Hello,

We build and sell vineyard sprayers. Our growers on steep sites can't find drivers any more, and nobody wants to sit in the spray mist. Please design us an autonomous tracked vineyard sprayer with a 500-litre tank, diesel-electric drive and a round air-blast fan. We expect to sell about 200 a year.

It has to fit our customers' alleys and trailers: at most 1.4 m wide, 1.5 m high and 3.0 m long, and no more than 1,500 kg empty. Under the belly we need 150 mm. With full tanks, the mean ground pressure must stay below 50 kPa. It should climb 15 degrees full, and drive at 4 km/h in the row.

It sprays both sides of the alley, on foliage up to 2.2 m high, at up to 25 bar, through the twin-head G1/4 nozzle bodies that our dealers stock. It carries 50 litres of clean water for rinsing, and works three hours on one filling of diesel. Our dealers are equipped for an electrical system of 15 kW and no more than 84 V. Everything lives outdoors, in spray and dust, so IP55.

Nobody walks with it. If it touches a person, it must stop before it pushes them over. Guards follow ISO 13857. If it dies in a row, we must be able to tow it out without current.

Our works cost should stay under 75,000 euros. We have what a sprayer maker of our size usually has: a machine shop, welding, sheet-metal work, a paint line and an assembly hall. Nearby suppliers do castings, forgings, extrusions, springs, rubber, electronics and most kinds of plastic moulding.

Regards

## Design

**What the hill and the alley ask**

I put the empty mass at 1,230 kg. With 500 l of spray, 50 l of water and 25 l of diesel it is 1,800 kg, or 17.7 kN. Up 15 degrees, gravity takes 17.7 × sin 15 = 4.6 kN, and rolling at 0.08 adds 1.4 kN, so the tracks must pull 6.0 kN. Turning on the spot at a friction of 0.6 needs about 2.8 kN forward on one track and as much back on the other.

The bottom rollers span 960 mm. Two 230 mm tracks press with 17.7 / (0.96 × 0.46) = 40 kPa. Tracks of 180 mm would give 51 kPa and fail, so I take the catalogue size 230 × 72 with 50 links.

**Where 500 litres go**

A tank above the engine is tempting, because its load could lie over the middle of the tracks. The engine ends at about 1,130 mm, though, and 500 l over 1.1 × 0.8 m need another 570 mm, which makes 1.70 m. So the tank stands in front, the engine behind it and the blower at the tail. The spray's centre lies 475 mm ahead of the middle of the contact length. If the rest balances about that middle, filling moves the centre of mass 500 × 475 / 1,800 = 132 mm forward, and the rollers reach 480 mm.

The tank is a saddle. A tunnel under its nose holds the rinse and fuel tanks, whose necks point out behind a flap.

Between the tracks I hang a welded hull of 6 mm plate under a deck frame of 50 × 4 square tube. A plain ladder frame would need less plate, but the inverters, store and power box would then compete with the tank for height. In the hull they lie low, on three pans that drop out downward.

**Two drives in 638 mm**

At the sprocket's pitch radius of 126 mm (11 × 72 / 2π), 6.0 kN is about 380 N m a side. A 16 N m motor on a 32:1 reducer gives about 480 N m, and 1,050 at its peak; the reducer is rated 1,100. A turn on the 15-degree slope takes about 730 N m for seconds. The 32 N m brake holds about 1,020 N m at the sprocket, where the slope asks 290.

Each reducer with motor, brake and encoder is 430 mm long, and only 638 mm lie between the hull's doublers. End to end they don't fit. With parallel-shaft reducers, one motor lies 170 mm ahead of the axle and the other, the same unit turned round, 170 mm behind it.

The shaft is 42CrMo4. At 35 mm, peak torque twists it to 16 × 1,050,000 / (π × 35³) = 125 MPa, before the keyseat's notch. It runs in two 32008 taper bearings behind a cassette seal. With the recoil spring at its stop, the track pulls with 25 kN, 125 mm outside the hull. That is 3.1 kN m, so a 10 mm S355 doubler backs the 6 mm hull side. The same pull, 46 mm outside the outer bearing, bends the 40 mm shaft to about 180 MPa; its fatigue, with torque and notches, has to be worked out.

The recoil spring is compressed 55 mm when fitted and pushes 16.2 kN, just over the 15.5 kN that I estimate at the idler under peak torque. After 30 mm of recoil it pushes 25 kN. If the machine stands on one roller a side, each of its bearings carries 4.4 kN, against 14.6 kN static.

**Air, and fingers**

The fan gets 6 kW. Fixed straight to a 3,000 rpm motor, this rotor would take (3,000 / 2,250)³ × 6 = 14 kW, nearly the whole supply. A belt from a 120 to a 160 mm pulley gives 2,250 rpm and lets the motor lie low in the hull. The fan then has about 24 N m. A belt pull of 750 N puts 750 × (1 + 54.5 / 199) = 955 N on the front 6205, which at 14 kN, the fan's thrust not counted, lasts about 23,000 hours.

Nine nylon blades are clamped between two aluminium hub halves. The guard's rings leave 19 mm slots. ISO 13857 asks 120 mm behind those, and the blades keep more than that.

The outlet between back plate and shroud is 102 mm wide, and the blades run 52 mm behind its edge, where a hand would reach them. Seven rings of 4 mm wire close it. They are welded to the inner edges of the spacers and, between these, to seven stays of 4 mm square bar, as round ones would touch them only at a point. Rings, stays and spacers are zinc-plated together. Their slots are 7 mm wide beside the shroud, then 9 and 11, and 13 at the back plate, or 18 over its pockets. ISO 13857 asks 20, 80, 100 and 120 mm behind those, and the blades keep 52, 85, 111 and 141. The wire takes 28 of the 102 mm.

Six nozzle bodies a side stand from 15 to 105 degrees off the top. A 1.2 mm tip at 25 bar passes about 3.4 l/min, so twelve take 40. The pump delivers 60, and the rest stirs the tank. That is 2.5 kW of hydraulic power; at 85% efficiency it needs 52 N m at 540 rpm, and the gear motor gives 53. That efficiency is assumed, so the pump's torque has to be measured, and a larger gear motor fitted if it needs more.

**Fifteen kilowatts**

A 33 kW diesel turns the 15 kW generator. Fan, pump and 12 V supply take about 10.2 kW, which leaves 4.8 kW for the tracks. At 85% efficiency this gives about 0.7 m/s up 15 degrees. Turns need power for seconds, not range, so I choose a supercapacitor over a battery: 110 F between 76 and 48 V holds 190 kJ, nearly 13 seconds at 15 kW. A chopper starts at 79 V and feeds a braking resistor.

**Touching someone**

The bumper slides 140 mm on two sprung arms and carries a contact strip. From 0.7 m/s, 0.1 s of reaction and then 0.4 g take 70 + 62 = 132 mm. From full speed it would be about 320 mm. A stroke that long would bring the machine to about 2.83 m. That is still allowed. The row's 4 km/h takes 111 + 157 = 268 mm, so the stroke must grow to 280 mm, at the price of a longer nose on the headland; the arms' room in the hull and longer springs have to be worked out. Until then driverless speed is held to 0.7 m/s. After that it may rise to 4 km/h on the level, once measured stops on wet soil bear out the 0.1 s and 0.4 g: only 12 mm are to spare, which 0.011 s more would use up. Down 15 degrees of wet soil 4 km/h would take 603 mm, so there even the longer stroke allows only 0.7 m/s, which takes 70 + 195 = 265 mm. Full speed always needs an operator's enabling switch.

**Making 200 a year**

Cost decides the processes. Tanks, shroud and back plate are rotationally moulded in polyethylene: the moulds are cheap and the hollow shapes come in one piece. This asks for even walls, large radii and ramps instead of steps. A blow mould for 500 l would be hard to pay back over 200 pieces. Only the blades, 1,800 a year, justify an injection mould.

Covers, frames, hull and track beams are laser-cut and bent, with no press tools. Frame tubes are sawn, and rollers, hubs and shafts turned. Sprockets are cut flat from 20 mm wear plate. Tracks, reducers, motors, inverters, engine, pump and valves are bought.

**Leads, assembly, service**

Power cables and diesel hoses run mostly inside the hull. The leads of headlamps, lidar and camera drop through a pipe in the tank. Two Bowden cables run from a ratchet lever behind the left door to the brakes.

The engine's fan and pulleys run behind the doors. So an inductive switch on the firewall's flange watches each door's sheet from 2 mm away, and when a door opens, the safety relay stops the machine, engine included.

The hull is welded in a jig and coated. Each undercarriage is built aside and held by eight M12 screws. Then come drives, fan motor, pans, engine and pump, firewall, bumper, deck, small tanks and spray tank. The tracks follow, then the blower as one unit, its belt and the covers. The belt is tensioned by a jack screw, and the slide's bolts are reached through slots in the tail.

**Check**

The model that follows still lacks the changes I call for here and at the bumper; all of them hold up its release.

- 500 l of spray: met; the 500-litre mark stands at 1,181 mm, under the tank's roof at 1,228.
- Size: met, 1,257 wide, 1,360 high and 2,645 mm long, over bumper, beacon and skirt. The longer stroke makes it 2,785 mm. The tail's bumper may add the 215 mm left, and strips and track guards 71 mm a side; to be checked once they are drawn.
- Empty mass: met at 1,230 kg. My group estimates add up to about 1,320, which also passes; to be weighed.
- Clearance: met, 176 mm under the pans.
- Ground pressure: met, 40 kPa, or 42 at the higher mass.
- 15 degrees, full: met on torque, at about 0.7 m/s while spraying.
- 4 km/h: the drive reaches 4.5, but driverless it is held to 2.5, and to 1.7 down 15 degrees. Missed for driverless work: on the level until the bumper has its longer stroke and the machine is measured to stop within it, and downhill even then, as 15 degrees would still allow only 2.5.
- Foliage to 2.2 m on both sides: to be tested.
- 25 bar: the pump is rated for it, but its motor, with 1 N m to spare, isn't shown to hold it; at the tips, to be tested. G1/4 bodies: met.
- Rinse water: 50 l as drawn, with the tank filled to its top. Moulding tolerances can take some of that, so the tank must grow a little.
- Three hours: met by estimate. At about 6 l/h, 25 l last four; to be tested.
- 15 kW, 84 V: met; the store is rated 83.7 V.
- IP55: to be tested. Units on the main rail are IP65 or better. The hull itself is drained, not tight, and some 12 V sensors and valves are still to be confirmed.
- Stop on contact: missed at the tail and flanks, which have no contact strip, and by estimate at the bumper's tips. At the nose the machine stops by estimate within the bumper's stroke, driverless, on wet level ground or down 15 degrees of firm ground, but with only 8 mm to spare, so the distance is to be tested. Down a wet slope that speed would be too high, so the controls lower it by the measured slope, whatever the soil: to 0.46 m/s at 15 degrees, where 0.1 s and then 0.128 g take 46 + 84 = 130 mm. A push at the bumper's tip may take some 400 N, which is to be tested. That is over half an adult's weight and can push one over, so the arms must run on rollers. The tail needs a sprung bumper of its own, within the 215 mm of length then left, the flanks need strips, and the speeds in reverse and in turns must suit them.
- ISO 13857: not surely met at the inlet, where the screw in the fan shaft's end lies 120 mm behind its slot, which leaves nothing for the moulded shroud's tolerance, so the guard's disc must reach out to the first ring; met at the air outlet, by its grille; missed at the tail, where a 35 mm gap between rear frame and back plate lets an arm reach the engine's fan about 320 mm in, and 850 are asked, so a mesh must close it and the opening in the left lower panel; missed at the open tracks. Nobody may reach in there while the tracks can turn. They need side guards to ISO 13857; how these let soil fall out and leave the idler its 60 mm has to be worked out. Each door has a switch that stops the machine. The grille's loss of air and the run-down behind the doors are to be tested.
- Towing without current: the lever frees both brakes. Up 15 degrees the towing eye takes at least 6.0 kN; the strength of its post, nose bar and welds has to be worked out.
- 75,000 euros: not costed; suppliers' prices and our hours have to be added up before release. Rotational moulds, laser-cut parts and catalogue drives serve it.

The recoil spring is highly stressed at its stop, about 900 MPa in shear, so it is hot-coiled, tempered and preset, and needs a fatigue test.

design.py (build123d, millimetres) builds the pieces and their assembly, and ends with product, the parts list, where each made piece names the folder of its shop programs. Part 1 of 7:

FILE: design.py
"""Autonomous tracked vineyard sprayer: 500 l tank, diesel-electric drive, round air-blast fan.

x points to the robot's left, -y is the nose, z is up from the ground. Frame, tank, covers and blower
housing are drawn from the robot's own origin; wheels, shafts and units from theirs.
"""

import functools
import math

from build123d import *


# ---------------------------------------------------------------- sizes

YEARLY = 200
CLEARANCE = 176

# Deck frame of square tube
TUBE, TUBE_WALL, TUBE_R = 50, 4, 6
RAIL_TOP = 565
RAIL_LOW = RAIL_TOP - TUBE
HALF = 553  # half the frame's width
NOSE, NOSE_HALF, SWEEP = -1178, 447, 30  # front face, its half width, and the angle of the corners in plan
TAIL = 827
CROSS_Y = (-900, -540, -160, 215, 560)
DECK_T = 3
DECK = RAIL_TOP + DECK_T

# Section that tank and engine housing share
CREASE_X, CREASE_Z = 570, 860
EAVE_X, EAVE_Z = 482, 1210
RIDGE_X, ROOF_Z = 290, 1228
SKIN = 2  # covers
FRAME_T = 3  # firewall and rear frame
GROMMET_WALL = 3

# Spray tank
TANK_REAR = -105  # the side panels and the mid roof cover the bay behind it
TANK_WALL, TANK_R = 8, 17
BROW_Z, BROW_LEAN = 938, 37  # where the sloped face starts, and its angle from upright
STEP_RAMP, POCKET_RAMP = 23, 31  # moulded steps are ramps, so that the wall stays even
CHEEK, CHEEK_Z, CHEEK_IN = 7, (690, 866), 245
STRIP_DEPTH, STRIP_Z = 4, (874, 928)
ARCH_HALF, ARCH_TOP, ARCH_R = 378, 830, 125
ARCH_REAR = -440
TUNNEL_DRAFT, CORE_DRAFT = 1.5, 2  # of the tunnel's sides; of the sensor recess and the shroud's bore
SUMP_AT, SUMP_R, SUMP_DEPTH = (150, -298), 110, 16  # the outlet lies in its floor
LEVEL_MARKS, MARK_Y, MARK_SIZE = (660, 743, 819, 868, 912, 956, 1005, 1061, 1120, 1181), -880, (50, 4, 0.6)  # a tick at each 50 l; length, height and depth
TANK_BUSH = (22, 28, 5)  # rubber, so that the tank can grow on the frame: neck, flange and its thickness
FACE_HALF, FACE_Z, FACE_Y = 392, (994, 1180), -1000  # recess of the sensor panel, and where it has these sizes
FACE_BACK = -945
PORT_D = 32
BEAD_X, BEAD_Z, BEAD_R, BEAD_DEPTH = (-400, -200, 0, 200, 400), (750, 1060), 90, 16  # they stiffen the rear wall
LID_AT, COLLAR_D, COLLAR_TOP, FILL_D = (-180, -680), 464, 1262, 400
LID_RING_R, LID_RING_T = FILL_D / 2 - 4, 6  # the neck ring's bore, and its face, on which lid and strainer lie
STRAINER_DEPTH, STRAINER_FOOT_R, STRAINER_WALL, STRAINER_RIM = 250, 165, 2, (8, 10)  # the rim's width and height
STRAINER_MESH, STRAINER_SLITS = 1, 60  # EN ISO 16119-3 asks for a mesh under 2

# Blower
FAN_Z, BORE_D, THROAT_Y = 852, 576, 1060  # the bore is narrowest at the blades
ARCH_Z = 800  # centre of the outlines of shroud and back plate
BLOWER_WALL, BLOWER_R = 6, 12
MOUNT_T = 8
PLATE_FRONT = TAIL + MOUNT_T
PLATE_REAR = PLATE_FRONT + 38
PLATE_R, PLATE_LOW, PLATE_HOLE = 492, 556, 140
PLATE_PARTING, NOZZLE_HOLE = PLATE_FRONT + 17, 21
PLATE_POCKETS, PLATE_POCKET_R, PLATE_GROOVE = (12, 78), (276, 350), 2  # angles and span of the inner pockets; which of the outer ones runs in as far
CROWN_R = (373, 397)  # the two screws at its top
SLEEVE_SHORT = 0.5  # so far the washers of these and of the manifolds' screws can squeeze the plate
CONE_R, CONE_HEIGHT = (100, 300), 85
SHROUD_FRONT, SHROUD_REAR, SKIRT_REAR, SHROUD_R = 975, 1180, 1280, 396
SKIRT_Z, SKIRT_R, SKIRT_T, SKIRT_TIP = 915, 400, (58, 25), 712  # centre and radius of its trough, thickness at root and rim, height of its tips
SKIRT_ROOT, SKIRT_SWEEP = 1030, (260, 22)  # back of the flange under it; where its rear corners start, and their angle
POCKETS, POCKET_STEP, POCKET_DEPTH = 11, 18.5, 7
NOZZLE_R, NOZZLE_FIRST, NOZZLE_STEP, NOZZLES = 389, 15, 18, 6
ORIFICE = 1.2
SPACER_R, SPACER_ANGLES, SPACER_T = 318, (0, 51, 96, 124, -51, -96, -124), 4
GUARD_FEET, GUARD_FOOT_R = 12, 316
SPACER_W, SPACER_FOOT = 30, 22  # width, and how far each screw stands from the web
GRILLE_Y, GRILLE_ANGLES = (888, 903, 918, 931, 944, 955, 966), (180, 26, 74, 152, -26, -74, -152)  # the outlet's wire rings, and their stays; the slots narrow toward the blades, to ISO 13857
SPOKE_D, SPOKE_GAP, GUARD_DEPTH = 4, 12.4, 32
SPOKE_R = (33, 280, 296)  # inner end, shoulder, foot
RING_D, RING_FIRST, RING_STEP, FACE_RINGS = 4, 60, 23, 10  # slots under 20 stop a hand, to ISO 13857
SIDE_RINGS = (0.27, 0.74)  # how far down the spokes' slope they lie; the slots beside the lower one are under 12
MANIFOLD, MANIFOLD_WALL, MANIFOLD_ARC = 20, 2, (8, 112)
TAB_R, TAB_T, TAB_NOZZLES = 424, 6, (1, 3, 4)
BLADES, BLADE_PITCH, BLADE_T, FAN_D = 9, 28, 3.5, 566
FAN_Y = 1061  # the blades run over 120 behind the guard's face, out of a finger's reach, to ISO 13857
SHANK_D, SHANK_ROOT, HUB_D, HUB_T, HUB_BOLT_R = 20, 52, 200, 18, 82
HUB_BOSS, HUB_POCKET = 26, (20, 8)
HUB_GAP, SHANK_TIGHT = 0.6, 0.04  # the halves meet only at their bosses, so that the screws squeeze the shanks
FAN_SEAT_D, FAN_BEARING_Y, FAN_FLANGE_PCD = 20, (789, FAN_Y - 58), 104
FAN_FLOAT, FLOAT_PLAY = 1.5, 0.03  # the rear bearing slides in its seat against a wave spring
BELT_Y, FAN_PULLEY_D, MOTOR_PULLEY_D, FAN_MOTOR_AT = 742, 160, 120, (712, 402)  # XPB 1340 at centres of 450
SLIDE_T, SLIDE_TRAVEL, MOTOR_PLATE_HALF = 8, 25, 125  # the motor rises so far to take the belt, and drops so far to tension it
SLIDE_X, SLIDE_ROWS, SLIDE_HALF = 120, (5, 60), 86  # its bolts stand above the motor's axis, where a driver reaches them
SLOT_COVER_X, SLOT_COVER_LAP = 155, 10  # its screws, and how far it reaches past them and past the slots' ends
JACK_Y, JACK_LUG_T, JACK_L = FAN_MOTOR_AT[0] - 7, 10, 70
BELT_GUARD_X, BELT_GUARD_Y, BELT_GUARD_Z = 98, 708, (570, 945)

# Rubber track 230 x 72 and its wheels
TRACK_X, TRACK_W, LINK, LINKS = 460, 230, 72, 50
CARCASS, CORD, LUG, HORN = 22, 8, 18, 22
TEETH, WHEEL_R, WHEEL_T, WHEEL_Z = 11, 118, 20, 265
SPROCKET_Y, IDLER_Y = -815, 564
WHEEL_BORE, WHEEL_PCD, WHEEL_FLANGE, FLANGE_T = 70, 102, 126, 14
ROLLER_R, ROLLER_W = 60, 130
ROLLER_Z, TOP_ROLLER_Z = LUG + CARCASS + ROLLER_R, WHEEL_Z + WHEEL_R - ROLLER_R
BEAM_Y, BEAM_L, BEAM_W, BEAM_T, BEAM_Z = -85, 1110, 190, 6, (72, 256)
ROLLER_Y, PAD_Y = (-480, -220, 0, 220, 480), 350  # from the beam's middle
FORK_GAP, FORK_T = 136, 8  # between the cheeks that carry idler and top roller
BEARING, SEAT_TIGHT, JOURNAL_TIGHT = (25, 52, 15), 0.02, 0.012  # 6205-2RS C3 of the fan; interference in an N7 seat, and on an m5 journal
WHEEL_BEARING_W, WHEEL_SEAL_W = 18, 7  # double-row 4205 C3 of the same diameters, 14.6 kN static, behind a cassette seal
SEAL_ROOM = WHEEL_SEAL_W + 1
WHEEL_SEAT = WHEEL_BEARING_W + SEAL_ROOM
BEARING_COLLAR, BEARING_SHOULDER, AXLE_TAP = 31, 22, 28  # diameter behind the inner ring, radius behind the outer, depth of the M12 holes
SLEEVE_D, SLEEVE_L = 32, (BEAM_W - ROLLER_W) / 2 - BEAM_T + SEAL_ROOM  # they hold the inner rings against their collars, and carry the seals
RING_L = (FORK_GAP - ROLLER_W) / 2 + SEAL_ROOM
AXLE_SHORT = 0.3  # each end stands back in its sleeve, so that the screw clamps sleeve and inner ring
ROLLER_AXLE_L, SHORT_AXLE_L = BEAM_W - 2 * BEAM_T - 2 * AXLE_SHORT, FORK_GAP - 2 * AXLE_SHORT
RECOIL, TAKE_UP, SPRING_Z, SPRING_Y, GUIDE_H, SEAT_T = 30, 30, WHEEL_Z, (53, 388), 96, 12  # the idler's 60: the spring's share and the grease cylinder's; both push in line with its axle
HOOD_T, YOKE_STRIP_T, YOKE_PLAY = 4, 3, 0.5  # over and beside each cheek: 350 long in its guide, the yoke tips 0.13 degrees at most, and the cylinder's tail stays free
HOOD_HALF = FORK_GAP / 2 + FORK_T + YOKE_STRIP_T + YOKE_PLAY + HOOD_T
YOKE_FRONT, YOKE_TOP, YOKE_BACK_T, CYLINDER_FLANGE = 120, BEAM_Z[1] + GUIDE_H - HOOD_T - YOKE_PLAY, 16, 8
SPRING_SLOT, NUT_SLOT = 53, (36, 76)  # half the slot in the beam's top, in which the spring lies; half width and length of that for its nut
YOKE_BACK_Y, CYLINDER_TAIL = SPRING_Y[1] + CYLINDER_FLANGE + TAKE_UP, SPRING_Y[0] - SEAT_T - 26
# Fitted, it pushes 16.2 kN, over the 15.5 that the track puts on the idler at the drive's peak torque; at its stop, 25 kN.
RECOIL_SPRING = dict(wire=20, outer=100, active_coils=10.5, free_length=390, fitted_length=SPRING_Y[1] - SPRING_Y[0])
RECOIL_GRADE = "61SiCr7 chrome-silicon bar to EN 10089, 1700 MPa, hot-coiled, tempered and preset"

# Hull between the tracks
HULL_X, HULL_T, HULL_FRONT = 335, 6, -1075
PAN_TOP = CLEARANCE + HULL_T
FLOOR = PAN_TOP + HULL_T
NOSE_FLOOR = PAN_TOP  # the belly steps down as far as the pans hang, so that the reducers stand 7 over it and clear the doublers' fillets of 4
BELLY_STEP = [(-450, FLOOR), (-505, NOSE_FLOOR)]
PANS = {"Inverter pan": (-410, -190), "Store pan": (-130, 190), "Power pan": (271, 531)}  # windows in the belly; each pan drops out with its units
PAN_HALF, PAN_LAP, COUNTERSINK = 315, 28, 13.44
BELLY_END, HULL_KNEE = 670, 350  # the tail slopes up between these
PAD_T, PAD_L, PAD_H = TRACK_X - BEAM_W / 2 - HULL_X, 140, 60
NOSE_BAR, NOSE_BAR_L = 40, 2 * (HULL_X - HULL_T)
NOSE_BAR_FRONT, HULL_TOE = HULL_FRONT - NOSE_BAR, NOSE_FLOOR + NOSE_BAR + 5  # both hull sides run on to close the bar's ends
DOUBLER_T = 10  # inside each hull side, under the drive axle
MUDGUARD_T, MUDGUARD_LAP = 2, 25  # the engine bay's floor over each track, and how far it runs in under the frame's tubes
LUG_AT, LUG_HALF, LUG_T, TOW_POST_H = (90, 280), 75, 8, 74  # the towing eye

# Track drive, outward from the hull's face
RATIO, GEARS = 32, [(0, 0, 0, 64), (-84, 13, 20, 49.6), (-135, 55, 15.5, 40), (-170, 14, 12.8, 0)]  # place, pinion and wheel radius of each shaft
CASE_Z, LANTERN = (-126, -HULL_T), 30
AXLE_PCD, AXLE_SPIGOT = 116, 85
TAPER, TAPER_TIGHT = (40, 68, 19, 14.5), 0.04  # 32008: bore, outside, width, cup; interference in a P7 seat, and on a p6 journal
TAPER_Z, HUB_Z, COLLAR_SEAL_D = (8, 79), (95, 165), 50
HOUSING_R, HOUSING_END, AXLE_SEAL_Z, AXLE_SEAL_W = 45, 92, TAPER_Z[1] + 2, 10
MAZE_R, MAZE_GAP, MAZE_Z = 40, 0.5, AXLE_SEAL_Z + 2  # the hub's skirt runs over the housing's nose: a labyrinth before the seal, which fresh grease flushes outward
SHAFT_START, SHAFT_THREAD, SPIGOT_L = -121 - DOUBLER_T, -4, HULL_T + DOUBLER_T + 4
HUB_KEYWAY, MOTOR_KEYWAY, FAN_KEYWAY = (12, 23.3), (8, 15.3), (6, 12.8)  # DIN 6885: width, and reach from the axis
WHEEL_OUT = TRACK_X - HULL_X
MOTOR_D, MOTOR_L, MOTOR_SQUARE, MOTOR_SHAFT = 170, 190, 136, (24, 45)
BRAKE_L, BRAKE_PCD, ENCODER_L, ENCODER_PCD = 55, 112, 35, 46
RELEASE_Z, RELEASE_ARM, RELEASE_SWING = 45, 150, 10  # each brake's hand release: its pivot, its lever and its angle
TOW_PIVOT, TOW_CRANK, TOW_SWING, TOW_ABUTMENT, TOW_CABLE_X = 60, 35, 45, -122, 15  # the towing lever draws both releases by 26
BOWDEN_D, BOWDEN_BEND = 5, 12  # radius of a bend, in diameters

# Bumper
BUMPER, BUMPER_Z, BUMPER_Y, BUMPER_BEND, BUMPER_SWEEP, BUMPER_END = 30, 485, -1328, 420, 25, 213
# It stops within the bumper's stroke, the edge not counted: driverless, the inverters hold it to 0.7 m/s, and 0.1 s and then 0.4 g (wet soil, or firm soil
# down 15 degrees) take 133. Downhill the controls take the soil as wet and lower that speed, to 0.46 m/s at 15 degrees. The full 1.24 m/s is free only while an operator holds the remote control's enabling switch.
BUMPER_WALL, STRIP_W, ARM_X, BUMP = 2, 22, 255, 140
GUIDE_Y, GUIDE_T, GUIDE_W = (BUMPER_Y + BUMPER / 2 + BUMP, CROSS_Y[1] + 36), 6, 110  # so long that a push at the bumper's tip locks it only at a friction over 0.5
ARM_D, ARM_WALL = 28, 3
SWITCH_Z, FLAG_R = BUMPER_Z - 30, 37  # the switch lies under the arm, and sees the flag
BUSH_D, BUSH_FLANGE_D, BUSH_FLANGE, BUSH_PLAY = 32, 36, 2, 0.4
BUSH_TIGHT = 0.1  # the polymer bush's interference in the guide
STUD_SPIGOT, STUD_COLLAR, STUD_THREAD = 15, 14, 26
ARM_SPAN = (BUMPER_Y + BUMPER / 2, GUIDE_Y[1] - STUD_COLLAR)
BUMPER_SPRING = dict(wire=2.8, outer=36, active_coils=52, free_length=530, fitted_length=400)  # the two push 86 N, and 178 N at the end of the stroke
ARM_SEAT, SEAT_WASHER_T, SEAT_PIN = GUIDE_Y[1] - GUIDE_T - BUSH_FLANGE - BUMPER_SPRING["fitted_length"], 2, (5, 40)  # the spring's front end, on a washer and a cross pin
WASHER_T = 1.6

# Covers
PANEL_Y = (-770, 101)  # white side panel
FIREWALL_Y, REAR_FRAME_Y = (0, 130), (764, 800)
COVER_Y = (104, 798)  # roof and lower panels
DOOR_Y, DOOR_V, DOOR_DEPTH = (106, 785), (2, 355), 16  # along the robot, and up the side from the crease
HINGE_Y, HINGE_V, HINGE_OUT = (210, 690), 361, 20.5
LATCH_Y = {1: 285, -1: 715}
DOOR_SWITCH = (119, 300, DOOR_DEPTH - SKIN - 2)  # on the firewall's flange: along the robot, up from the crease, and out to 2 from the door's sheet
COVER_SCREW_Y = (FIREWALL_Y[1] - 13, REAR_FRAME_Y[0] + 14)
BUFFER_X, BUFFER_H = 425, 35
DOOR_OPEN = 226
VENT_W, VENT_L, VENT_SLANT, VENT_PITCH = 7, 40, 24, (21, 42)
MID_ROOF_FRONT, SPINE_Y, SPINE_H, SCOOP_Y, SCOOP_H = -330, (-320, 575), 20, (590, 690, 795), 55
EXHAUST_AT, EXHAUST_D, EXHAUST_ROOM = (25, 650), 38, 23  # in the open front of the scoop
NOSE_PANEL_Y, POST_X = -1140, 349
FLAP_AXIS, FLAP_OPEN, FLAP_SCREW_Z, LOCK_Z = (NOSE_PANEL_Y + 6, 582), 91.5, 606, 703  # the nose panel folds down for filling
PLATE_AT, PLATE_SIZE = -100, (46, 36, 1)  # rating plate on the front bar
PANEL_SUNK, LAMP_AT, LAMP_D, LAMP_FRONT = 24, (316, 1073), 84, -1088
POD_HALF, POD_TOP, POD_FRONT = 65, 1140, -1115
GNSS_AT, BEACON_Y, WHIP_Y, HEIGHT = (225, -185), -263, 25, 1360

# Inside
SMALL_TANK_Y, SMALL_TANK_H, SMALL_TANK_R, SMALL_TANK_WALL, SMALL_TANK_BEVEL = (-1085, -450), 232, 26, 5, 36
FILLER_RISE, FILLER_FOOT, FILLER_UP, FILLER_L = 30, 146, 40, 55  # the necks' angle, the foot of their bevel, their place on it, and their length
RINSE_X, FUEL_X, CONDUIT_AT = (-320, 66), (96, 320), (81, -1000)
CONDUIT_D, CONDUIT_WALL, CONDUIT_SPAN = 25, 2, (-175, 3)
CRANK_AT, BELL_X, MOUNT_X, MOUNT_H = (388, 700), 150, (-280, 60), 45
ENGINE_X, ENGINE_W = -345, 220
COOLING_FAN_R, COWL_GAP = 130, 22  # the engine rocks on its mounts
RADIATOR_X, RADIATOR_T, RADIATOR_HALF, RADIATOR_TOP, RADIATOR_EAR = -465, 50, 155, 1110, 8
BOBBIN, RADIATOR_STAY_Z, RADIATOR_POST_X, RADIATOR_POST_T = (30, 20), 1030, (-435, -350), 5  # it stands on two rubber bobbins, and two more hold its head
PUMP_X, PUMP_Z, PUMP_JOINT_Y, PUMP_BASE = 425, 700, 330, RAIL_TOP + 10
FOOT_T, PUMP_FOOT_T = 6, 11  # feet of the electric units, and of the pump
TRAY_X, TRAY_TOP = (TUBE - HALF, -245), RAIL_TOP - TUBE_R  # under the battery, behind the right door
BOARD_SIZE, BOARD_HOLES = (170, 100, 1.6), ((-80, 0, 80), (-45, 45))

# ---------------------------------------------------------------- drawing helpers

X, Y, Z = Vector(1, 0, 0), Vector(0, 1, 0), Vector(0, 0, 1)
CUT = Mode.SUBTRACT
SIDES = (1, -1)  # left, right


def sin(degrees):
    return math.sin(math.radians(degrees))


def cos(degrees):
    return math.cos(math.radians(degrees))


def tan(degrees):
    return math.tan(math.radians(degrees))


def level(z):
    return Plane.XY.offset(z)


def across(y):
    """Sketch plane of (x, z); it extrudes toward the nose."""
    return Plane((0, y, 0), x_dir=X, z_dir=-Y)


def along(x):
    """Sketch plane of (y, z); it extrudes toward the left."""
    return Plane.YZ.offset(x)


def spot(at, way=Z, x_dir=None):
    """A place whose z points that way."""
    return Plane(Vector(at), x_dir=x_dir, z_dir=Vector(way)).location


def spots(plane, points, lift=0):
    return [plane.location * Pos(u, v, lift) for u, v in points]


def grid(us, vs):
    return [(u, v) for u in us for v in vs]


def ring(d, count, first=0):
    return [(d / 2 * cos(first + 360 * k / count), d / 2 * sin(first + 360 * k / count)) for k in range(count)]


def way_of(place):
    return place.z_axis.direction


def both_sides(half):
    """A whole outline from its left half."""
    return list(half) + [(-u, *rest) for u, *rest in reversed(half)]


def local(frame, places):
    """Places of the robot, as a piece that stands at frame sees them."""
    return [frame.inverse() * p for p in places]


def each(frames, places):
    return [f * p for f in frames for p in places]


def lifted(places, by):
    return [p * Pos(0, 0, by) for p in places]


def facing_back(places):
    return [p * Rot(180, 0, 0) for p in places]


def corners(points, radii, closed):
    """Lines and tangent arcs through points, each corner rounded by its radius."""
    points, marks = [Vector(p) for p in points], []
    for k, (p, r) in enumerate(zip(points, radii)):
        if not r:
            marks.append((p, None, p))
            continue
        back, on = (points[k - 1] - p).normalized(), (points[(k + 1) % len(points)] - p).normalized()
        half = back.get_angle(on) / 2
        marks.append((p + back * (r / tan(half)), p + (back + on).normalized() * (r / sin(half) - r), p + on * (r / tan(half))))
    edges = []
    for k, (start, middle, end) in enumerate(marks):
        if middle is not None:
            edges.append(Edge.make_three_point_arc(start, middle, end))
        following = marks[(k + 1) % len(marks)][0]
        if (closed or k < len(marks) - 1) and (following - end).length > 1e-6:
            edges.append(Edge.make_line(end, following))
    return Wire(edges)


def outline(points, r=0):
    """A face through points (u, v) or (u, v, corner radius)."""
    if sum(a[0] * b[1] - b[0] * a[1] for a, b in zip(points, points[1:] + points[:1])) < 0:
        points = points[::-1]
    return Face(corners([p[:2] for p in points], [p[2] if len(p) > 2 else r for p in points], True))


def box_outline(u0, u1, v0, v1, r=0):
    return outline([(u0, v0), (u1, v0), (u1, v1), (u0, v1)], r)


def beside(points, gap, closed=False):
    """The line that runs gap to the left of a line through points."""
    points, out = [Vector(p[:2]) for p in points], []
    for k, p in enumerate(points):
        before = (p - points[k - 1]).normalized() if k or closed else None
        after = (points[(k + 1) % len(points)] - p).normalized() if k < len(points) - 1 or closed else None
        a, b = (Z.cross(v) for v in (before or after, after or before))
        q = p + (a + b) * (gap / (1 + a.dot(b)))
        out.append((q.X, q.Y))
    return out


def turns_left(a, b, c):
    return (b[0] - a[0]) * (c[1] - b[1]) - (b[1] - a[1]) * (c[0] - b[0]) > 0


def shrunk(points, wall):
    """An anticlockwise outline with its corner radii, one wall further in."""
    out = []
    for k, (p, q) in enumerate(zip(points, beside(points, wall, True))):
        convex = turns_left(points[k - 1], p, points[(k + 1) % len(points)])
        out.append((*q, p[2] + (-wall if convex else wall) if len(p) > 2 else 0))
    return out


def folded(points, t, r):
    """Section of a bent sheet: one face runs through points, the metal lies to its left, r is the inside radius."""
    left = [None, *(turns_left(*points[k:k + 3]) for k in range(len(points) - 2)), None]
    near = [(*p, 0 if way is None else r + t * way) for p, way in zip(points, left)]
    far = [(*p, 0 if way is None else r + t * (not way)) for p, way in zip(beside(points, t), left)]
    return outline(near + far[::-1])


def pad(plane, face, depth, mode=Mode.ADD):
    """Extrudes a face from a plane."""
    extrude(plane * face, amount=abs(depth), dir=plane.z_dir * math.copysign(1, depth), mode=mode)


def block(x0, x1, y0, y1, z0, z1, r=0, mode=Mode.ADD):
    """A box with its upright edges rounded."""
    pad(level(z0), box_outline(x0, x1, y0, y1, r), z1 - z0, mode)


def rod(at, way, d, length, mode=Mode.ADD):
    with Locations(spot(at, way)):
        Cylinder(d / 2, length, align=(Align.CENTER, Align.CENTER, Align.MIN), mode=mode)


def hexagon(at, way, flats, length, mode=Mode.ADD):
    pad(Plane(spot(at, way)), outline(ring(flats / cos(30), 6)), length, mode)


def drill(places, d, depth, above=1):
    """Holes from above each place down to depth under it."""
    with Locations(*[p * Pos(0, 0, (above - depth) / 2) for p in places]):
        Cylinder(d / 2, depth + above, mode=CUT)


def slot(places, d, length, depth):
    """Slots along each place's x."""
    for p in places:
        pad(Plane(p).offset(1), box_outline(-length / 2, length / 2, -d / 2, d / 2, d / 2), -depth - 1, CUT)


def spin(profile, place=Location(), mode=Mode.ADD):
    """Revolves a profile of (radius, z) about the place's z."""
    revolve(place * (Plane.XZ * outline(profile)), Axis(place.position, way_of(place)), mode=mode)


def chamfered(points):
    """A turned profile: the third number of a point is the chamfer at that corner."""
    out = []
    for k, p in enumerate(points):
        for q in (points[k - 1], points[(k + 1) % len(points)]) if len(p) > 2 else ():
            step = p[2] / math.dist(p[:2], q[:2])
            out.append((p[0] + (q[0] - p[0]) * step, p[1] + (q[1] - p[1]) * step))
        out += [p] * (len(p) == 2)
    return out


def two_ended(half):
    """The profile of a piece that is alike at both ends, from its upper half."""
    return list(half) + [(r, -z, *rest) for r, z, *rest in reversed(half)]


def keyseat(d, width, depth, start, end, side=1):
    """A closed keyseat on a shaft's +x or -x side, DIN 6885."""
    pad(Plane((side * (d / 2 - depth), 0, (start + end) / 2), x_dir=Z, z_dir=X * side), box_outline(-(end - start) / 2, (end - start) / 2, -width / 2, width / 2, width / 2), depth + 1, CUT)


def keyway(width, reach, start, end, both=False):
    """A keyway on the +x side of a bore, or on both sides, DIN 6885."""
    block(-reach * both, reach, -width / 2, width / 2, start, end, mode=CUT)


def wire(points, radii, d):
    """Round wire along a bent path."""
    path = corners(points, radii, False)
    sweep(Plane(path @ 0, z_dir=path % 0) * Face(Wire.make_circle(d / 2)), path)


def flange(plane, start, end, t, r, depth):
    """Bends a flange up from the edge start to end of a sheet that lies on plane, to the left of that edge."""
    a, b = plane.from_local_coords(start), plane.from_local_coords(end)
    run = (b - a).normalized()
    section = folded([(0, 0), (r + t, 0), (r + t, depth)], t, r)
    pad(Plane(b, x_dir=run.cross(plane.z_dir), z_dir=-run), section, (b - a).length)


def trim(at, outward, wall=0):
    """Takes off what lies beyond a plane, and one wall more."""
    outward = Vector(outward).normalized()
    split(bisect_by=Plane(Vector(at) - outward * wall, z_dir=outward), keep=Keep.BOTTOM)


def sharp(part, least=2):
    """The edges at which two faces meet at an angle."""
    faces = {}
    for face in part.faces():
        for edge in face.edges():
            faces.setdefault(edge, []).append(face)
    return [e for e, f in faces.items() if len(f) == 2 and f[0].normal_at(e @ 0.5).get_angle(f[1].normal_at(e @ 0.5)) > least]


def dimple(plane, points, depth, wall):
    """A moulded pocket with ramped sides, sunk into plane through an anticlockwise outline; with wall, its image inside."""
    wall *= 1.04  # the melt lies a little thicker in a pocket's corners
    spread, grown = 1 / tan(POCKET_RAMP), wall * tan(POCKET_RAMP / 2)
    faces = [plane.offset(h - wall) * outline(beside(points, -h * spread - grown, True)) for h in (-depth, 3)]
    return Solid.make_loft([f.outer_wire() for f in faces], ruled=True)


def fan_spot(r, angle, y, way=Y):
    """A place on the blower, angle from the top toward the left; its x points outward."""
    return spot((r * sin(angle), y, FAN_Z + r * cos(angle)), way, (sin(angle), 0, cos(angle)))


# ---------------------------------------------------------------- places

HERE = [Location()]
INSERT = {6: (20, 17), 8: (22, 20), 10: (25, 22)}  # closed-end inserts, outside diameter and length; spun into the walls, not moulded in
INSERT_HEAD = 4  # depth of their sunk heads
RIVET_NUT = {4: (6.1, 9, 5), 5: (7.1, 10, 6), 6: (9.1, 12, 7.5), 8: (11.1, 14, 9), 10: (13.1, 18, 11)}  # hole, length as set, and length of thread

SECTION = [(HALF, RAIL_TOP), (CREASE_X, CREASE_Z), (EAVE_X, EAVE_Z), (RIDGE_X, ROOF_Z)]
SIDE_LEAN = math.degrees(math.atan2(CREASE_X - EAVE_X, EAVE_Z - CREASE_Z))
SKIRT_LEAN = math.degrees(math.atan2(CREASE_X - HALF, CREASE_Z - RAIL_TOP))
ROOF_FALL = math.degrees(math.atan2(ROOF_Z - EAVE_Z, EAVE_X - RIDGE_X))
ROOF_TOP = ROOF_Z + SKIN


def flank(side, upper, out=0):
    """The side above or below the crease, seen from outside, with its origin on the crease."""
    lean = SIDE_LEAN if upper else -SKIRT_LEAN
    return Plane((side * CREASE_X, 0, CREASE_Z), x_dir=Y * side, z_dir=(side * cos(lean), 0, sin(lean))).offset(out)


def on_flank(side, points, out=0):
    """Places at (y, distance up from the crease)."""
    return [flank(side, v > 0, out).location * Pos(side * y, v) for y, v in points]


def on_roof(points, out=0):
    places = []
    for x, y in points:
        fall = math.copysign(ROOF_FALL, x) if abs(x) > RIDGE_X else 0
        places.append(spot((x, y, ROOF_Z - (abs(x) - RIDGE_X) * tan(abs(fall))), (sin(fall), 0, cos(fall))) * Pos(0, 0, out))
    return places


def on_corner(side, points, out=0):
    """Places on a swept front corner at (distance from the nose's end, z)."""
    plane = Plane((side * NOSE_HALF, NOSE, 0), x_dir=(sin(SWEEP), side * cos(SWEEP), 0), z_dir=(side * cos(SWEEP), -sin(SWEEP), 0))
    return spots(plane, [(side * s, z) for s, z in points], out)


def on_firewall(points):
    return [spot((x, FIREWALL_Y[0] + FRAME_T, z), Y, -X) for x, z in points]


# Frame: the centre line of its tubes, anticlockwise from the left front corner
CORNER_Y = NOSE + (HALF - NOSE_HALF) / tan(SWEEP)
FRAME_LINE = beside(both_sides([(NOSE_HALF, NOSE), (HALF, CORNER_Y), (HALF, TAIL)]), TUBE / 2, True)


def frame_tube(k):
    """Place, length and the two mitres of the k-th tube round the frame."""
    before, a, b, after = (Vector(FRAME_LINE[(k + i) % 6]) for i in (-1, 0, 1, 2))
    return spot((a + b) / 2 + Z * (RAIL_TOP - TUBE / 2), Z, b - a), (b - a).length, (a - before).get_angle(b - a) / 2, -(b - a).get_angle(after - b) / 2


LEFT_CORNER, LEFT_RAIL, REAR_BAR, RIGHT_RAIL, RIGHT_CORNER, FRONT_BAR = map(frame_tube, range(6))
CROSS_L = 2 * (HALF - TUBE)
TANK_BEARERS, ENGINE_BEARERS = ([Pos(0, y, RAIL_TOP - TUBE / 2) for y in ys] for ys in (CROSS_Y[:3], CROSS_Y[3:]))
NOSE_BAR_PLACE = Pos(0, HULL_FRONT - NOSE_BAR / 2, NOSE_FLOOR + NOSE_BAR / 2)
TOW_POST, NOSE_LUG = Pos(LUG_AT[0], HULL_FRONT - NOSE_BAR / 2, NOSE_FLOOR + NOSE_BAR + TOW_POST_H / 2) * Rot(0, 90, 0), Pos(LUG_AT[0], NOSE_BAR_FRONT, LUG_AT[1])
DOUBLERS = [Pos(x, 0, 0) for x in (HULL_X - HULL_T - DOUBLER_T, HULL_T - HULL_X)]
GUIDES = [Pos(s * ARM_X, 0, 0) for s in SIDES]
GUIDE_TOP_BOLTS = each(GUIDES, spots(level(DECK), grid((-28, 28), (NOSE + TUBE / 2,))))
GUIDE_HOLES = [each(GUIDES, [spot((x, y, RAIL_LOW - GUIDE_T), -Z) for x in (-half, half)]) for half, y in ((28, NOSE + TUBE / 2), (40, CROSS_Y[1]))]  # front, rear
DRAIN_VALVE, DRAIN_HOLES = spot((290, TAIL, 385), Y, X), spots(level(5), [(-28, 0), (28, 0)])
BULKHEADS = [Pos(0, BEAM_Y + y, 0) for y in (-PAD_Y, PAD_Y)]
MUDGUARDS = [Pos(0, 0, RAIL_LOW - MUDGUARD_T / 2) * Rot(0, 90 - 90 * s, 0) for s in SIDES]
PADS = [spot((s * HULL_X, BEAM_Y + y, FLOOR + PAD_H / 2), X * s, Y) for s in SIDES for y in (-PAD_Y, PAD_Y)]
PAD_HOLES = spots(Plane.XY, grid((-50, 50), (-15, 15)))
NUT_PLATES = lifted(PADS, PAD_T + BEAM_T)
BEAM_SCREWS = facing_back(lifted(each(PADS, PAD_HOLES), -HULL_T))
GUARD_SCREWS = spots(across(NOSE_BAR_FRONT - 3), [(x, NOSE_FLOOR + NOSE_BAR / 2) for x in (-85, 40, 165)])
TANK_BOLTS = [spot((x, y, RAIL_TOP - TUBE_WALL), -Z) for x, y in grid((450, -450), CROSS_Y[:3])]
STRAP_SCREWS = spots(level(DECK + 3), grid((345, -345), CROSS_Y[:2]))
POST_SCREWS = spots(level(DECK + 3), grid((POST_X, -POST_X), (NOSE_PANEL_Y + 64,)))
FOOT_SCREWS = {side: spots(level(RAIL_TOP + FRAME_T), [(side * (HALF - 27), y) for y in (45, 105, REAR_FRAME_Y[0] + 12)]) for side in SIDES}
CORNER_S = (62, 178)
BRACKET_SCREWS = {side: on_corner(side, [(s, RAIL_TOP - TUBE / 2) for s in CORNER_S], 3) for side in SIDES}
BRACKET_TOP_SCREWS = {side: on_corner(side, [(s, 596) for s in CORNER_S], 3) for side in SIDES}
BLOWER_BOLTS = [spot((x, PLATE_FRONT, RAIL_TOP - TUBE / 2), Y) for x in (200, -200)]
BLOWER_LOW_BOLTS = [spot((x, PLATE_FRONT, 420), Y) for x in (200, -200)]
PAN_SCREWS = {name: [spot((x, y, CLEARANCE), -Z) for x, y in grid(range(-300, 301, 150), (front - 16, rear + 16))] for name, (front, rear) in PANS.items()}
EARTH_BOLT = Pos(-330, CROSS_Y[3], RAIL_TOP)
CABLE_CLIP = spot((162, NOSE + TUBE / 2, RAIL_LOW), -Z, X)

# Undercarriage: left first, then right
TRACKS = [Pos(s * TRACK_X, 0, 0) for s in SIDES]
BEAMS = [Pos(s * TRACK_X, BEAM_Y, 0) * Rot(0, 0, 90 - 90 * s) for s in SIDES]
BEAM_RIBS = each(BEAMS, [Pos(0, y + s * (PAD_L + BEAM_T) / 2, 0) for y in (-PAD_Y, PAD_Y) for s in SIDES])


def wheel_place(side, y, z):
    return spot((side * TRACK_X, y, z), X * side, Y * side)


BOTTOM_ROLLERS = [wheel_place(s, BEAM_Y + y, ROLLER_Z) for s in SIDES for y in ROLLER_Y]
TOP_ROLLERS = [wheel_place(s, BEAM_Y, TOP_ROLLER_Z) for s in SIDES]
IDLERS = [wheel_place(s, IDLER_Y, WHEEL_Z) for s in SIDES]
ROLLERS = BOTTOM_ROLLERS + TOP_ROLLERS
BOTH_ENDS = [Location(), Rot(180, 0, 0)]
WHEEL_BEARINGS, WHEEL_SEALS = (lifted(each(ROLLERS + IDLERS, BOTH_ENDS), ROLLER_W / 2 - depth) for depth in (WHEEL_SEAT, WHEEL_SEAL_W))
AXLE_SLEEVES, AXLE_RINGS = (lifted(each(wheels, BOTH_ENDS), ROLLER_W / 2 - SEAL_ROOM) for wheels in (BOTTOM_ROLLERS, TOP_ROLLERS + IDLERS))
ROLLER_STRAPS = [wheel_place(s, BEAM_Y + y, ROLLER_Z) * Pos(0, 0, BEAM_W / 2) for s in SIDES for y in (-PAD_Y, PAD_Y)]
ROLLER_SCREWS = [p * end * Pos(0, 0, BEAM_W / 2 + (6 if k == 0 and ROLLER_Y[i % 5] else 0)) for i, p in enumerate(BOTTOM_ROLLERS) for k, end in enumerate(BOTH_ENDS)]
FORK_SCREWS = lifted(each(TOP_ROLLERS + IDLERS, BOTH_ENDS), FORK_GAP / 2 + FORK_T)
ROLLER_POSTS = [p * Pos(0, 0, u) for p in TOP_ROLLERS for u in (FORK_GAP / 2, -FORK_GAP / 2 - FORK_T)]
SPRING_AXES = [spot((s * TRACK_X, 0, SPRING_Z), Y) for s in SIDES]
WHEEL_HOLES = spots(level(WHEEL_T / 2), ring(WHEEL_PCD, 6, 30))

DRIVES = [spot((s * HULL_X, SPROCKET_Y, WHEEL_Z), X * s, Y * s) for s in SIDES]
SPROCKETS, REDUCERS = lifted(DRIVES, WHEEL_OUT), lifted(DRIVES, -DOUBLER_T)
AXLE_HOLES = spots(level(12), ring(AXLE_PCD, 6))
AXLE_HOUSINGS, GREASE_PORT = [p * Rot(0, 0, -60 * s) for p, s in zip(DRIVES, SIDES)], spot((0, HOUSING_R, sum(TAPER_Z) / 2), Y)  # the nipples point back and up
GEAR_SHAFTS = [each(REDUCERS, [Pos(x, y)]) for x, y, *_ in GEARS]
MOTOR_SEAT = Pos(*GEARS[3][:2], CASE_Z[0] - LANTERN) * Rot(180, 0, 0)  # a motor's z runs from its flange to its tail
DRIVE_MOTORS = each(REDUCERS, [MOTOR_SEAT])
MOTOR_HOLES = spots(level(14), ring(MOTOR_SQUARE / cos(45), 4, 45))
BRAKES = lifted(DRIVE_MOTORS, MOTOR_L)
ENCODERS = lifted(BRAKES, BRAKE_L)
BRAKE_HOLES, ENCODER_HOLES = spots(level(BRAKE_L - 5), ring(BRAKE_PCD, 3, 30)), spots(level(ENCODER_L - 3), ring(ENCODER_PCD, 2))
TAPERS = each(DRIVES, [Pos(0, 0, TAPER_Z[0]), Pos(0, 0, TAPER_Z[1]) * Rot(180, 0, 0)])

ARMS = [spot((s * ARM_X, 0, BUMPER_Z), Y, -X) for s in SIDES]
BUSHES = [lifted(ARMS, GUIDE_Y[0] + GUIDE_T), facing_back(lifted(ARMS, GUIDE_Y[1] - GUIDE_T))]  # their flanges lie inside the guide
SEAT_PINS = [spot((s * ARM_X, ARM_SEAT - SEAT_WASHER_T - SEAT_PIN[0] / 2, BUMPER_Z + SEAT_PIN[1] / 2), -Z) for s in SIDES]

# Blower
FAN = spot((0, 0, FAN_Z), Y, Z)  # its z is the robot's y
FAN_HUB = FAN * Pos(0, 0, FAN_Y)
FAN_BEARINGS = [FAN * Pos(0, 0, FAN_BEARING_Y[0]), FAN * Pos(0, 0, FAN_BEARING_Y[1] - BEARING[2])]
FAN_SLEEVES = [FAN * Pos(0, 0, y) for y in (FAN_BEARING_Y[0] - SLEEVE_L, FAN_BEARING_Y[1])]
BELT_GUARD_SCREWS = spots(across(TAIL - SKIN), grid((BELT_GUARD_X + 17, -BELT_GUARD_X - 17), (BELT_GUARD_Z[0] + 20, BELT_GUARD_Z[1] - 25)))
HOUSING_SCREWS = facing_back(each([FAN], spots(level(TAIL), ring(FAN_FLANGE_PCD, 4, 45))))
BLADE_PLACES = [FAN_HUB * Rot(0, 0, 360 * k / BLADES) * Rot(BLADE_PITCH, 0, 0) for k in range(BLADES)]
HUB_HOLES = spots(level(HUB_T), ring(2 * HUB_BOLT_R, BLADES))
HUB_POCKETS = spots(level(HUB_T), ring(2 * HUB_BOLT_R, BLADES, 180 / BLADES))
FAN_MOTOR = spot((0, *FAN_MOTOR_AT), -Y, -Z)
MOTOR_PULLEY, FAN_PULLEY = spot((0, BELT_Y, FAN_MOTOR_AT[1]), Y, -Z), FAN * Pos(0, 0, BELT_Y)
FAN_MOTOR_SCREWS = facing_back(each([FAN_MOTOR], lifted(MOTOR_HOLES, -14 - SLIDE_T)))
MOTOR_PLATE_REAR = FAN_MOTOR_AT[0] + SLIDE_T + HULL_T
SLIDE_BOLTS = [spot((s * SLIDE_X, MOTOR_PLATE_REAR, FAN_MOTOR_AT[1] + up), Y, Z) for s, up in grid(SIDES, SLIDE_ROWS)]
SLIDE_SLOTS = [spot((s * SLIDE_X, MOTOR_PLATE_REAR, FAN_MOTOR_AT[1] + sum(SLIDE_ROWS) / 2), Y, Z) for s in SIDES]
SLIDE_RUN = SLIDE_ROWS[1] - SLIDE_ROWS[0] + 2 * SLIDE_TRAVEL
DRIVER_SLOTS, DRIVER_SLOT = lifted(SLIDE_SLOTS, PLATE_FRONT - MOTOR_PLATE_REAR), (30, SLIDE_RUN + 26)
SLOT_COVER = spot((0, PLATE_FRONT, DRIVER_SLOTS[0].position.Z), Y, X)
SLOT_COVER_HOLES = spots(level(SKIN), [(s * SLOT_COVER_X, 0) for s in SIDES])
JACK_LUG = Pos(0, JACK_Y, FAN_MOTOR_AT[1] + SLIDE_HALF + SLIDE_TRAVEL + 1)
NOZZLE_ANGLES = [s * (NOZZLE_FIRST + NOZZLE_STEP * k) for s in SIDES for k in range(NOZZLES)]
NOZZLE_PLACES = [fan_spot(NOZZLE_R, a, PLATE_REAR) for a in NOZZLE_ANGLES]
BOSS_PROUD = 2  # each nozzle seals on its boss, clear of the moulded plate
NOZZLE_BODIES = [p * Pos(0, 0, BOSS_PROUD) * Rot(0, 0, -0.9 * a) for p, a in zip(NOZZLE_PLACES, NOZZLE_ANGLES)]
NOZZLE_HEAD = (33, 58)  # reach of each head, and its height over the plate
NOZZLE_TIPS = [each(NOZZLE_BODIES, [spot((s * NOZZLE_HEAD[0], 0, NOZZLE_HEAD[1]), X * s)]) for s in SIDES]
TAB_SCREWS = [fan_spot(TAB_R, NOZZLE_ANGLES[k + first], PLATE_REAR) for first in (0, NOZZLES) for k in TAB_NOZZLES]
PLATE_SCREWS = TAB_SCREWS + [fan_spot(r, 0, PLATE_REAR) for r in CROWN_R]
MANIFOLD_MIDDLE = sum(MANIFOLD_ARC) / 2
MANIFOLDS = [fan_spot(0, s * MANIFOLD_MIDDLE, PLATE_FRONT - MANIFOLD / 2) for s in SIDES]
MANIFOLD_ENDS = [[spot(fan_spot(NOZZLE_R, s * a, PLATE_FRONT - MANIFOLD / 2).position, Vector(s * cos(a), 0, -sin(a)) * way, (s * sin(a), 0, cos(a))) for s in SIDES] for a, way in zip(MANIFOLD_ARC, (-1, 1))]
SPACERS = [fan_spot(SPACER_R, a, PLATE_REAR) for a in SPACER_ANGLES]
SPACER_L = SHROUD_FRONT - PLATE_REAR
GRILLE_R = SPACER_R - (SPACER_W + RING_D) / 2 + 0.02  # the rings are welded to the spacers' inner edges
GRILLE_RINGS = [FAN * Pos(0, 0, y) for y in GRILLE_Y]
GRILLE_STAYS = [fan_spot(GRILLE_R + RING_D - 0.02, a, GRILLE_Y[0] - RING_D) for a in GRILLE_ANGLES]
SLEEVES = each(SPACERS, [Pos(0, -SPACER_FOOT)])
SPACER_BOLTS = facing_back(lifted(SLEEVES, TAIL - PLATE_REAR))
SHROUD_SCREWS = facing_back(each(SPACERS, [Pos(0, SPACER_FOOT, SPACER_L - SPACER_T)]))
SPOKES = [fan_spot(0, 360 * k / GUARD_FEET, SHROUD_REAR) for k in range(GUARD_FEET)]
GUARD_FOOT_SCREWS = each(SPOKES, [Pos(GUARD_FOOT_R, 0, SPOKE_D)])
PLATE_DRAINS = [spot((s * 300, (PLATE_FRONT + PLATE_REAR) / 2, PLATE_LOW), -Z) for s in SIDES]
PLATE_HOLES = [(SLEEVES + PLATE_SCREWS, 12, PLATE_REAR - PLATE_FRONT), (PLATE_DRAINS, 8, BLOWER_WALL + 2)]  # places, diameter, depth
SHROUD_INSERTS = lifted(GUARD_FOOT_SCREWS, -SPOKE_D) + lifted(SHROUD_SCREWS, -SPACER_T)


def guard_ring(k):
    """Radius and height over the shroud of the k-th ring, which lies on the spokes."""
    lift, rise = (SPOKE_D + RING_D) / 2 - 0.02, GUARD_DEPTH - SPOKE_D
    if k < FACE_RINGS:
        return math.hypot(RING_FIRST + RING_STEP * k, SPOKE_GAP / 2), GUARD_DEPTH - SPOKE_D / 2 + lift
    slope, share = Vector(SPOKE_R[2] - SPOKE_R[1], -rise), SIDE_RINGS[k - FACE_RINGS]
    at = Vector(SPOKE_R[1], GUARD_DEPTH - SPOKE_D / 2) + slope * share + Z.cross(slope).normalized() * lift
    return math.hypot(at.X, SPOKE_GAP / 2), at.Y


GUARD_RINGS = [FAN * Pos(0, 0, SHROUD_REAR + guard_ring(k)[1]) for k in range(FACE_RINGS + len(SIDE_RINGS))]

# Tank and what it carries
LID = Pos(*LID_AT, COLLAR_TOP)
LID_HOLES, LID_PILOT = spots(level(6), ring(FILL_D + 19, 8, 22.5)), 3
LID_HINGE = (-238, 16)  # x and z from the lid's centre
PANEL_FRONT_SCREWS = [(-690, 322), (-703, 262), (-722, 150), (-742, 30), (-744, -35), (-738, -112), (-732, -190), (-726, -262), (-510, 322), (-330, 322), (-150, 322)]
PANEL_REAR_SCREWS = [(25, v) for v in (225, 125, 30, -50, -150, -255)]
MID_ROOF_SCREWS = on_roof(grid((400, 200, -200, -400), (60,)), SKIN)
GNSS = on_roof(grid((GNSS_AT[0], -GNSS_AT[0]), GNSS_AT[1:]), SKIN)
GNSS_HOLES = spots(level(5), [(0, -38), (0, 38)])
MID_ROOF_TANK_SCREWS = on_roof(grid((400, -400), (MID_ROOF_FRONT + 25,)), SKIN)
BACK_WALL = across(FACE_BACK)
LAMPS = spots(BACK_WALL, grid((LAMP_AT[0], -LAMP_AT[0]), LAMP_AT[1:]))
POD_SCREWS = spots(BACK_WALL, grid((46, -46), (POD_TOP + 12,)), SKIN)
FACE = Plane((0, NOSE, BROW_Z), x_dir=X, z_dir=(0, -cos(BROW_LEAN), sin(BROW_LEAN))).offset(-PANEL_SUNK)  # front of the sensor panel
FACE_STAYS = [Pos(s * 250, 0, 0) for s in SIDES]
STAY_Z = (1078, 1145)
STAY_SCREWS = spots(BACK_WALL, grid((-30,), (STAY_Z[0] + 15, STAY_Z[1] - 17)), SKIN)


def up_face(z):
    """How far up the sensor panel a height lies."""
    return (z - FACE.origin.Z) / cos(BROW_LEAN)

FACE_SCREWS = spots(FACE, [(0, up_face(z)) for z in (1148, 1097)])
TRIM_SCREWS = spots(FACE, [(s * x, up_face(z)) for s in SIDES for x, z in ((362, 1112), (262, 1030), (68, 1015), (98, 1160))])
LIDAR = Pos(0, POD_FRONT + 40, POD_TOP)
LIDAR_SCREWS = each([LIDAR], spots(level(4), grid((-38, 38), (-20, 20))))
CAMERA = spot((0, POD_FRONT + SKIN, 1035), -Y, X)
CAMERA_HOLES = spots(level(SKIN), grid((-28, 28), (-19, 19)))
CONDUIT = spot((*CONDUIT_AT, ARCH_TOP), -Z)
SUMP_PORT = spot((*SUMP_AT, DECK - SUMP_DEPTH), -Z, Y)
TANK_PORTS = [spot((x, TANK_REAR, z), Y) for x, z in ((455, 640), (60, 1160), (-200, 620))]  # agitator, which blows along the left leg; rinse head; level sensor
TANK_INSERTS = {
    6: [p for s in SIDES for p in on_flank(s, PANEL_FRONT_SCREWS)] + lifted(each(GNSS, GNSS_HOLES), -5 - SKIN) + lifted(MID_ROOF_TANK_SCREWS + POD_SCREWS + each(FACE_STAYS, STAY_SCREWS), -SKIN),
    8: LAMPS + lifted(BRACKET_TOP_SCREWS[1] + BRACKET_TOP_SCREWS[-1], -3),
    10: lifted(TANK_BOLTS, -TUBE_WALL - DECK_T),
}
SMALL_TANKS = [Pos(sum(x) / 2, sum(SMALL_TANK_Y) / 2, DECK) for x in (RINSE_X, FUEL_X)]
SMALL_FILLER = spot((0, (SMALL_TANK_Y[0] - SMALL_TANK_Y[1]) / 2 + FILLER_UP * sin(FILLER_RISE), FILLER_FOOT + FILLER_UP * cos(FILLER_RISE)), (0, -cos(FILLER_RISE), sin(FILLER_RISE)), X)  # it points out under the arch
FUEL_SENSOR = spot((-60, (SMALL_TANK_Y[0] - SMALL_TANK_Y[1]) / 2, 54), -Y)
RINSE_OUTLET, FUEL_OUTLET, FUEL_RETURN = (spot((x, y, 0), -Z, Y) for x, y in ((60, 145), (-60, 145), (-60, 75)))  # their x points to the tail
FUEL_BOSS_L, RETURN_TAIL_L = 16, 20
FUEL_COCK = SMALL_TANKS[1] * FUEL_OUTLET * Pos(0, 0, FUEL_BOSS_L)
STRAPS = [Pos(0, y, 0) for y in CROSS_Y[:2]]
RINSE_VENT = Pos(0, -80, SMALL_TANK_H)  # beside the front strap, whose pad holds the tunnel's roof off it
RINSE_PORTS = [(SMALL_FILLER, 40), (RINSE_OUTLET, PORT_D), (RINSE_VENT, PORT_D)]
FUEL_PORTS = [(SMALL_FILLER, 40), (FUEL_OUTLET, 16), (FUEL_RETURN, 16), (FUEL_SENSOR, PORT_D)]
POSTS = [Pos(s * POST_X, 0, 0) for s in SIDES]
NOSE_SCREW, LOCK = spots(across(NOSE_PANEL_Y - SKIN), grid((0,), (FLAP_SCREW_Z, LOCK_Z)))
NOSE_SCREWS, LOCKS = each(POSTS, [NOSE_SCREW]), each(POSTS, [LOCK])
FLAP_HINGE_HOLES = spots(level(DECK + 3), grid((-8, 8), (FLAP_AXIS[0] + 21,)))
RADAR = spot((0, NOSE_PANEL_Y, 775), -Y, X)
RADAR_HOLES = spots(level(SKIN), grid((-36, 12), (-35, 38)))
RADOME = (35, 4)

# Engine housing
LOWER_SCREWS = grid(COVER_SCREW_Y, (-70, -165, -262))
ROOF_SCREWS = on_roof(grid((380, 170, -170, -380), COVER_SCREW_Y), SKIN)
SPINE_SCREWS = on_roof(grid((74, -74), (-60, 200, 540)), SKIN + 1.5)
SCOOP_SCREWS = on_roof(grid((124, -124), (620, 745)), SKIN + 1.5)
BEACON, WHIP = (Pos(0, y, ROOF_TOP + SPINE_H) for y in (BEACON_Y, WHIP_Y))
BEACON_HOLES = spots(level(5), [(0, -48), (0, 48)])
BUFFERS = on_roof(grid((BUFFER_X, -BUFFER_X), COVER_SCREW_Y), SKIN)
HINGE_AT = flank(1, True).from_local_coords((0, HINGE_V, HINGE_OUT))
HINGES = [Pos(0, y, 0) * Rot(0, 0, 90 - 90 * s) for s in SIDES for y in HINGE_Y]
LEAF_T = 2.5
ROOF_LEAF_SCREWS = on_roof(grid((EAVE_X - 26,), (-18, 18)), SKIN + LEAF_T)
DOOR_LEAF_SCREWS = on_flank(1, grid((-18, 18), (HINGE_V - 32,)), DOOR_DEPTH + LEAF_T)
LATCHES = [Pos(0, LATCH_Y[s], 0) * Rot(0, 0, 90 - 90 * s) for s in SIDES]
LATCH_SCREWS = on_flank(1, grid((-27, 27), (-42, -116)), SKIN + 3)
KEEPER_SCREWS = on_flank(1, grid((-27, 27), (30,)), DOOR_DEPTH + 3)
DOOR_SWITCHES = [p for s in SIDES for p in on_flank(s, [DOOR_SWITCH[:2]], DOOR_SWITCH[2])]
DOOR_SWITCH_NUTS = lifted(DOOR_SWITCHES, -DOOR_SWITCH[2]) + facing_back(lifted(DOOR_SWITCHES, -DOOR_SWITCH[2] - FRAME_T))  # outside, inside
LATCH_PIVOT = flank(1, False).from_local_coords((0, -78, 34))
LIGHT_BAR = on_flank(1, [(560, -45)], SKIN)[0]
LIGHT_BAR_HOLES = spots(level(4), [(-108, 0), (108, 0)])
STOP_BUTTONS = [spot((488, REAR_FRAME_Y[1], 1010), Y), *on_flank(-1, [(200, -110)], SKIN)]

# Units inside
ENGINE = spot((BELL_X, *CRANK_AT), X, Y)
BELL_PILOT, BELL_HOLES = 314.3, spots(level(12), ring(333.4, 8, 22.5))  # SAE 5
ENGINE_MOUNTS = spots(level(RAIL_TOP), grid(MOUNT_X, CROSS_Y[3:]))
RADIATOR_FEET = spots(level(RAIL_TOP), grid((RADIATOR_X,), CROSS_Y[3:]))
RADIATOR_STAYS = [spot((RADIATOR_X, CRANK_AT[0] - s * RADIATOR_HALF, RADIATOR_STAY_Z), -Y * s) for s in SIDES]
RADIATOR_POSTS = [Pos(0, p.position.Y, 0) for p in lifted(RADIATOR_STAYS, BOBBIN[1] + RADIATOR_POST_T / 2)]
RADIATOR_SCREWS = lifted(RADIATOR_FEET, BOBBIN[1] + RADIATOR_EAR) + lifted(RADIATOR_STAYS, BOBBIN[1] + RADIATOR_POST_T)
RADIATOR_NECKS, ENGINE_NECKS = [spot((-410, 256, z), X) for z in (1090, 640)], [spot((-200, 356, 1090), -Y), spot((-190, 256, 715), -X)]  # top, bottom
FUEL_INLET, FUEL_OVERFLOW = (spot((x, 234, z), -Y) for x, z in ((-220, 820), (-180, 850)))  # on the injection pump
AIR_CLEANER, SILENCER = spot((-90, 250, 1030), -Y, X), spot((-160, 526, 1030), Y, X)
CANISTER_HOLES = spots(level(6), [(-40, 84), (40, 84)])
PUMP = spot((PUMP_X, PUMP_JOINT_Y, PUMP_Z), -Y, X)
PUMP_HOLES = spots(level(12), ring(170, 4, 45))
PUMP_BASE_SCREWS = spots(level(PUMP_BASE), grid((PUMP_X - 60, PUMP_X + 60), CROSS_Y[3:]))
PUMP_FEET = spots(level(PUMP_BASE + PUMP_FOOT_T), grid((PUMP_X - 92, PUMP_X + 92), (385, 495)))
UNITS = {  # width, length, height, what carries them, and places
    "Inverter": (140, 170, 85, "Inverter pan", [Pos(x, -300, PAN_TOP) for x in (240, -240, 80, -80)]),
    "Supercapacitor": (600, 276, 150, "Store pan", [Pos(0, 30, PAN_TOP)]),
    "Power box": (170, 210, 150, "Power pan", [Pos(-220, 401, PAN_TOP)]),
    "Converter": (110, 170, 65, "Power pan", [Pos(10, 401, PAN_TOP)]),
    "Braking resistor": (120, 210, 70, "Power pan", [Pos(230, 401, PAN_TOP)]),
    "Battery": (175, 207, 176, "Battery tray", [Pos(sum(TRAY_X) / 2, (CROSS_Y[4] + TAIL - TUBE / 2) / 2, TRAY_TOP) * Rot(0, 0, 90)]),
    "Master switch": (116, 150, 50, "Firewall", on_firewall([(-460, 900)])),
    "Safety relay": (110, 130, 50, "Firewall", on_firewall([(-410, 690)])),
    "Relay box": (110, 130, 60, "Firewall", [on_firewall([(-370, 1110)])[0] * Rot(0, 0, 90)]),
}


def unit_holes(name):
    width, length = UNITS[name][:2]
    return spots(level(FOOT_T), grid((-width / 2 + 18, width / 2 - 18), (-length / 2 - 10, length / 2 + 10)))


def unit_screws(*carriers):
    return [p for carrier in carriers for name, (*_, on, places) in UNITS.items() if on == carrier for p in each(places, unit_holes(name))]


VALVE_PITCH, VALVE_Z, SUCTION_Z = 84, 1020, 790
VALVE_ROW = on_firewall([(VALVE_PITCH * k, VALVE_Z) for k in range(6)])  # regulator, pressure filter, rinse valve, flow meter, left and right section
SUCTION_ROW = on_firewall([(150 + VALVE_PITCH * k, SUCTION_Z) for k in range(2)])  # selector, suction filter
MOTOR_VALVES = [VALVE_ROW[2], *VALVE_ROW[4:]]
VALVE_AXIS = 48  # from the firewall
GAUGE_PORT = spot((0, -40, VALVE_AXIS), -Y)  # under the flow meter
VALVE_HOLES = spots(level(FOOT_T), [(-32, -44), (32, -44)])
TOW_LEVER, TOW_HOLES = on_firewall([(505, 800)])[0], spots(level(FOOT_T), grid((-20, 20), (85,)) + [(0, -100)])  # behind the left door
TOW_PIN = Vector(0, -TOW_CRANK * sin(TOW_SWING / 2), TOW_PIVOT - TOW_CRANK * cos(TOW_SWING / 2))
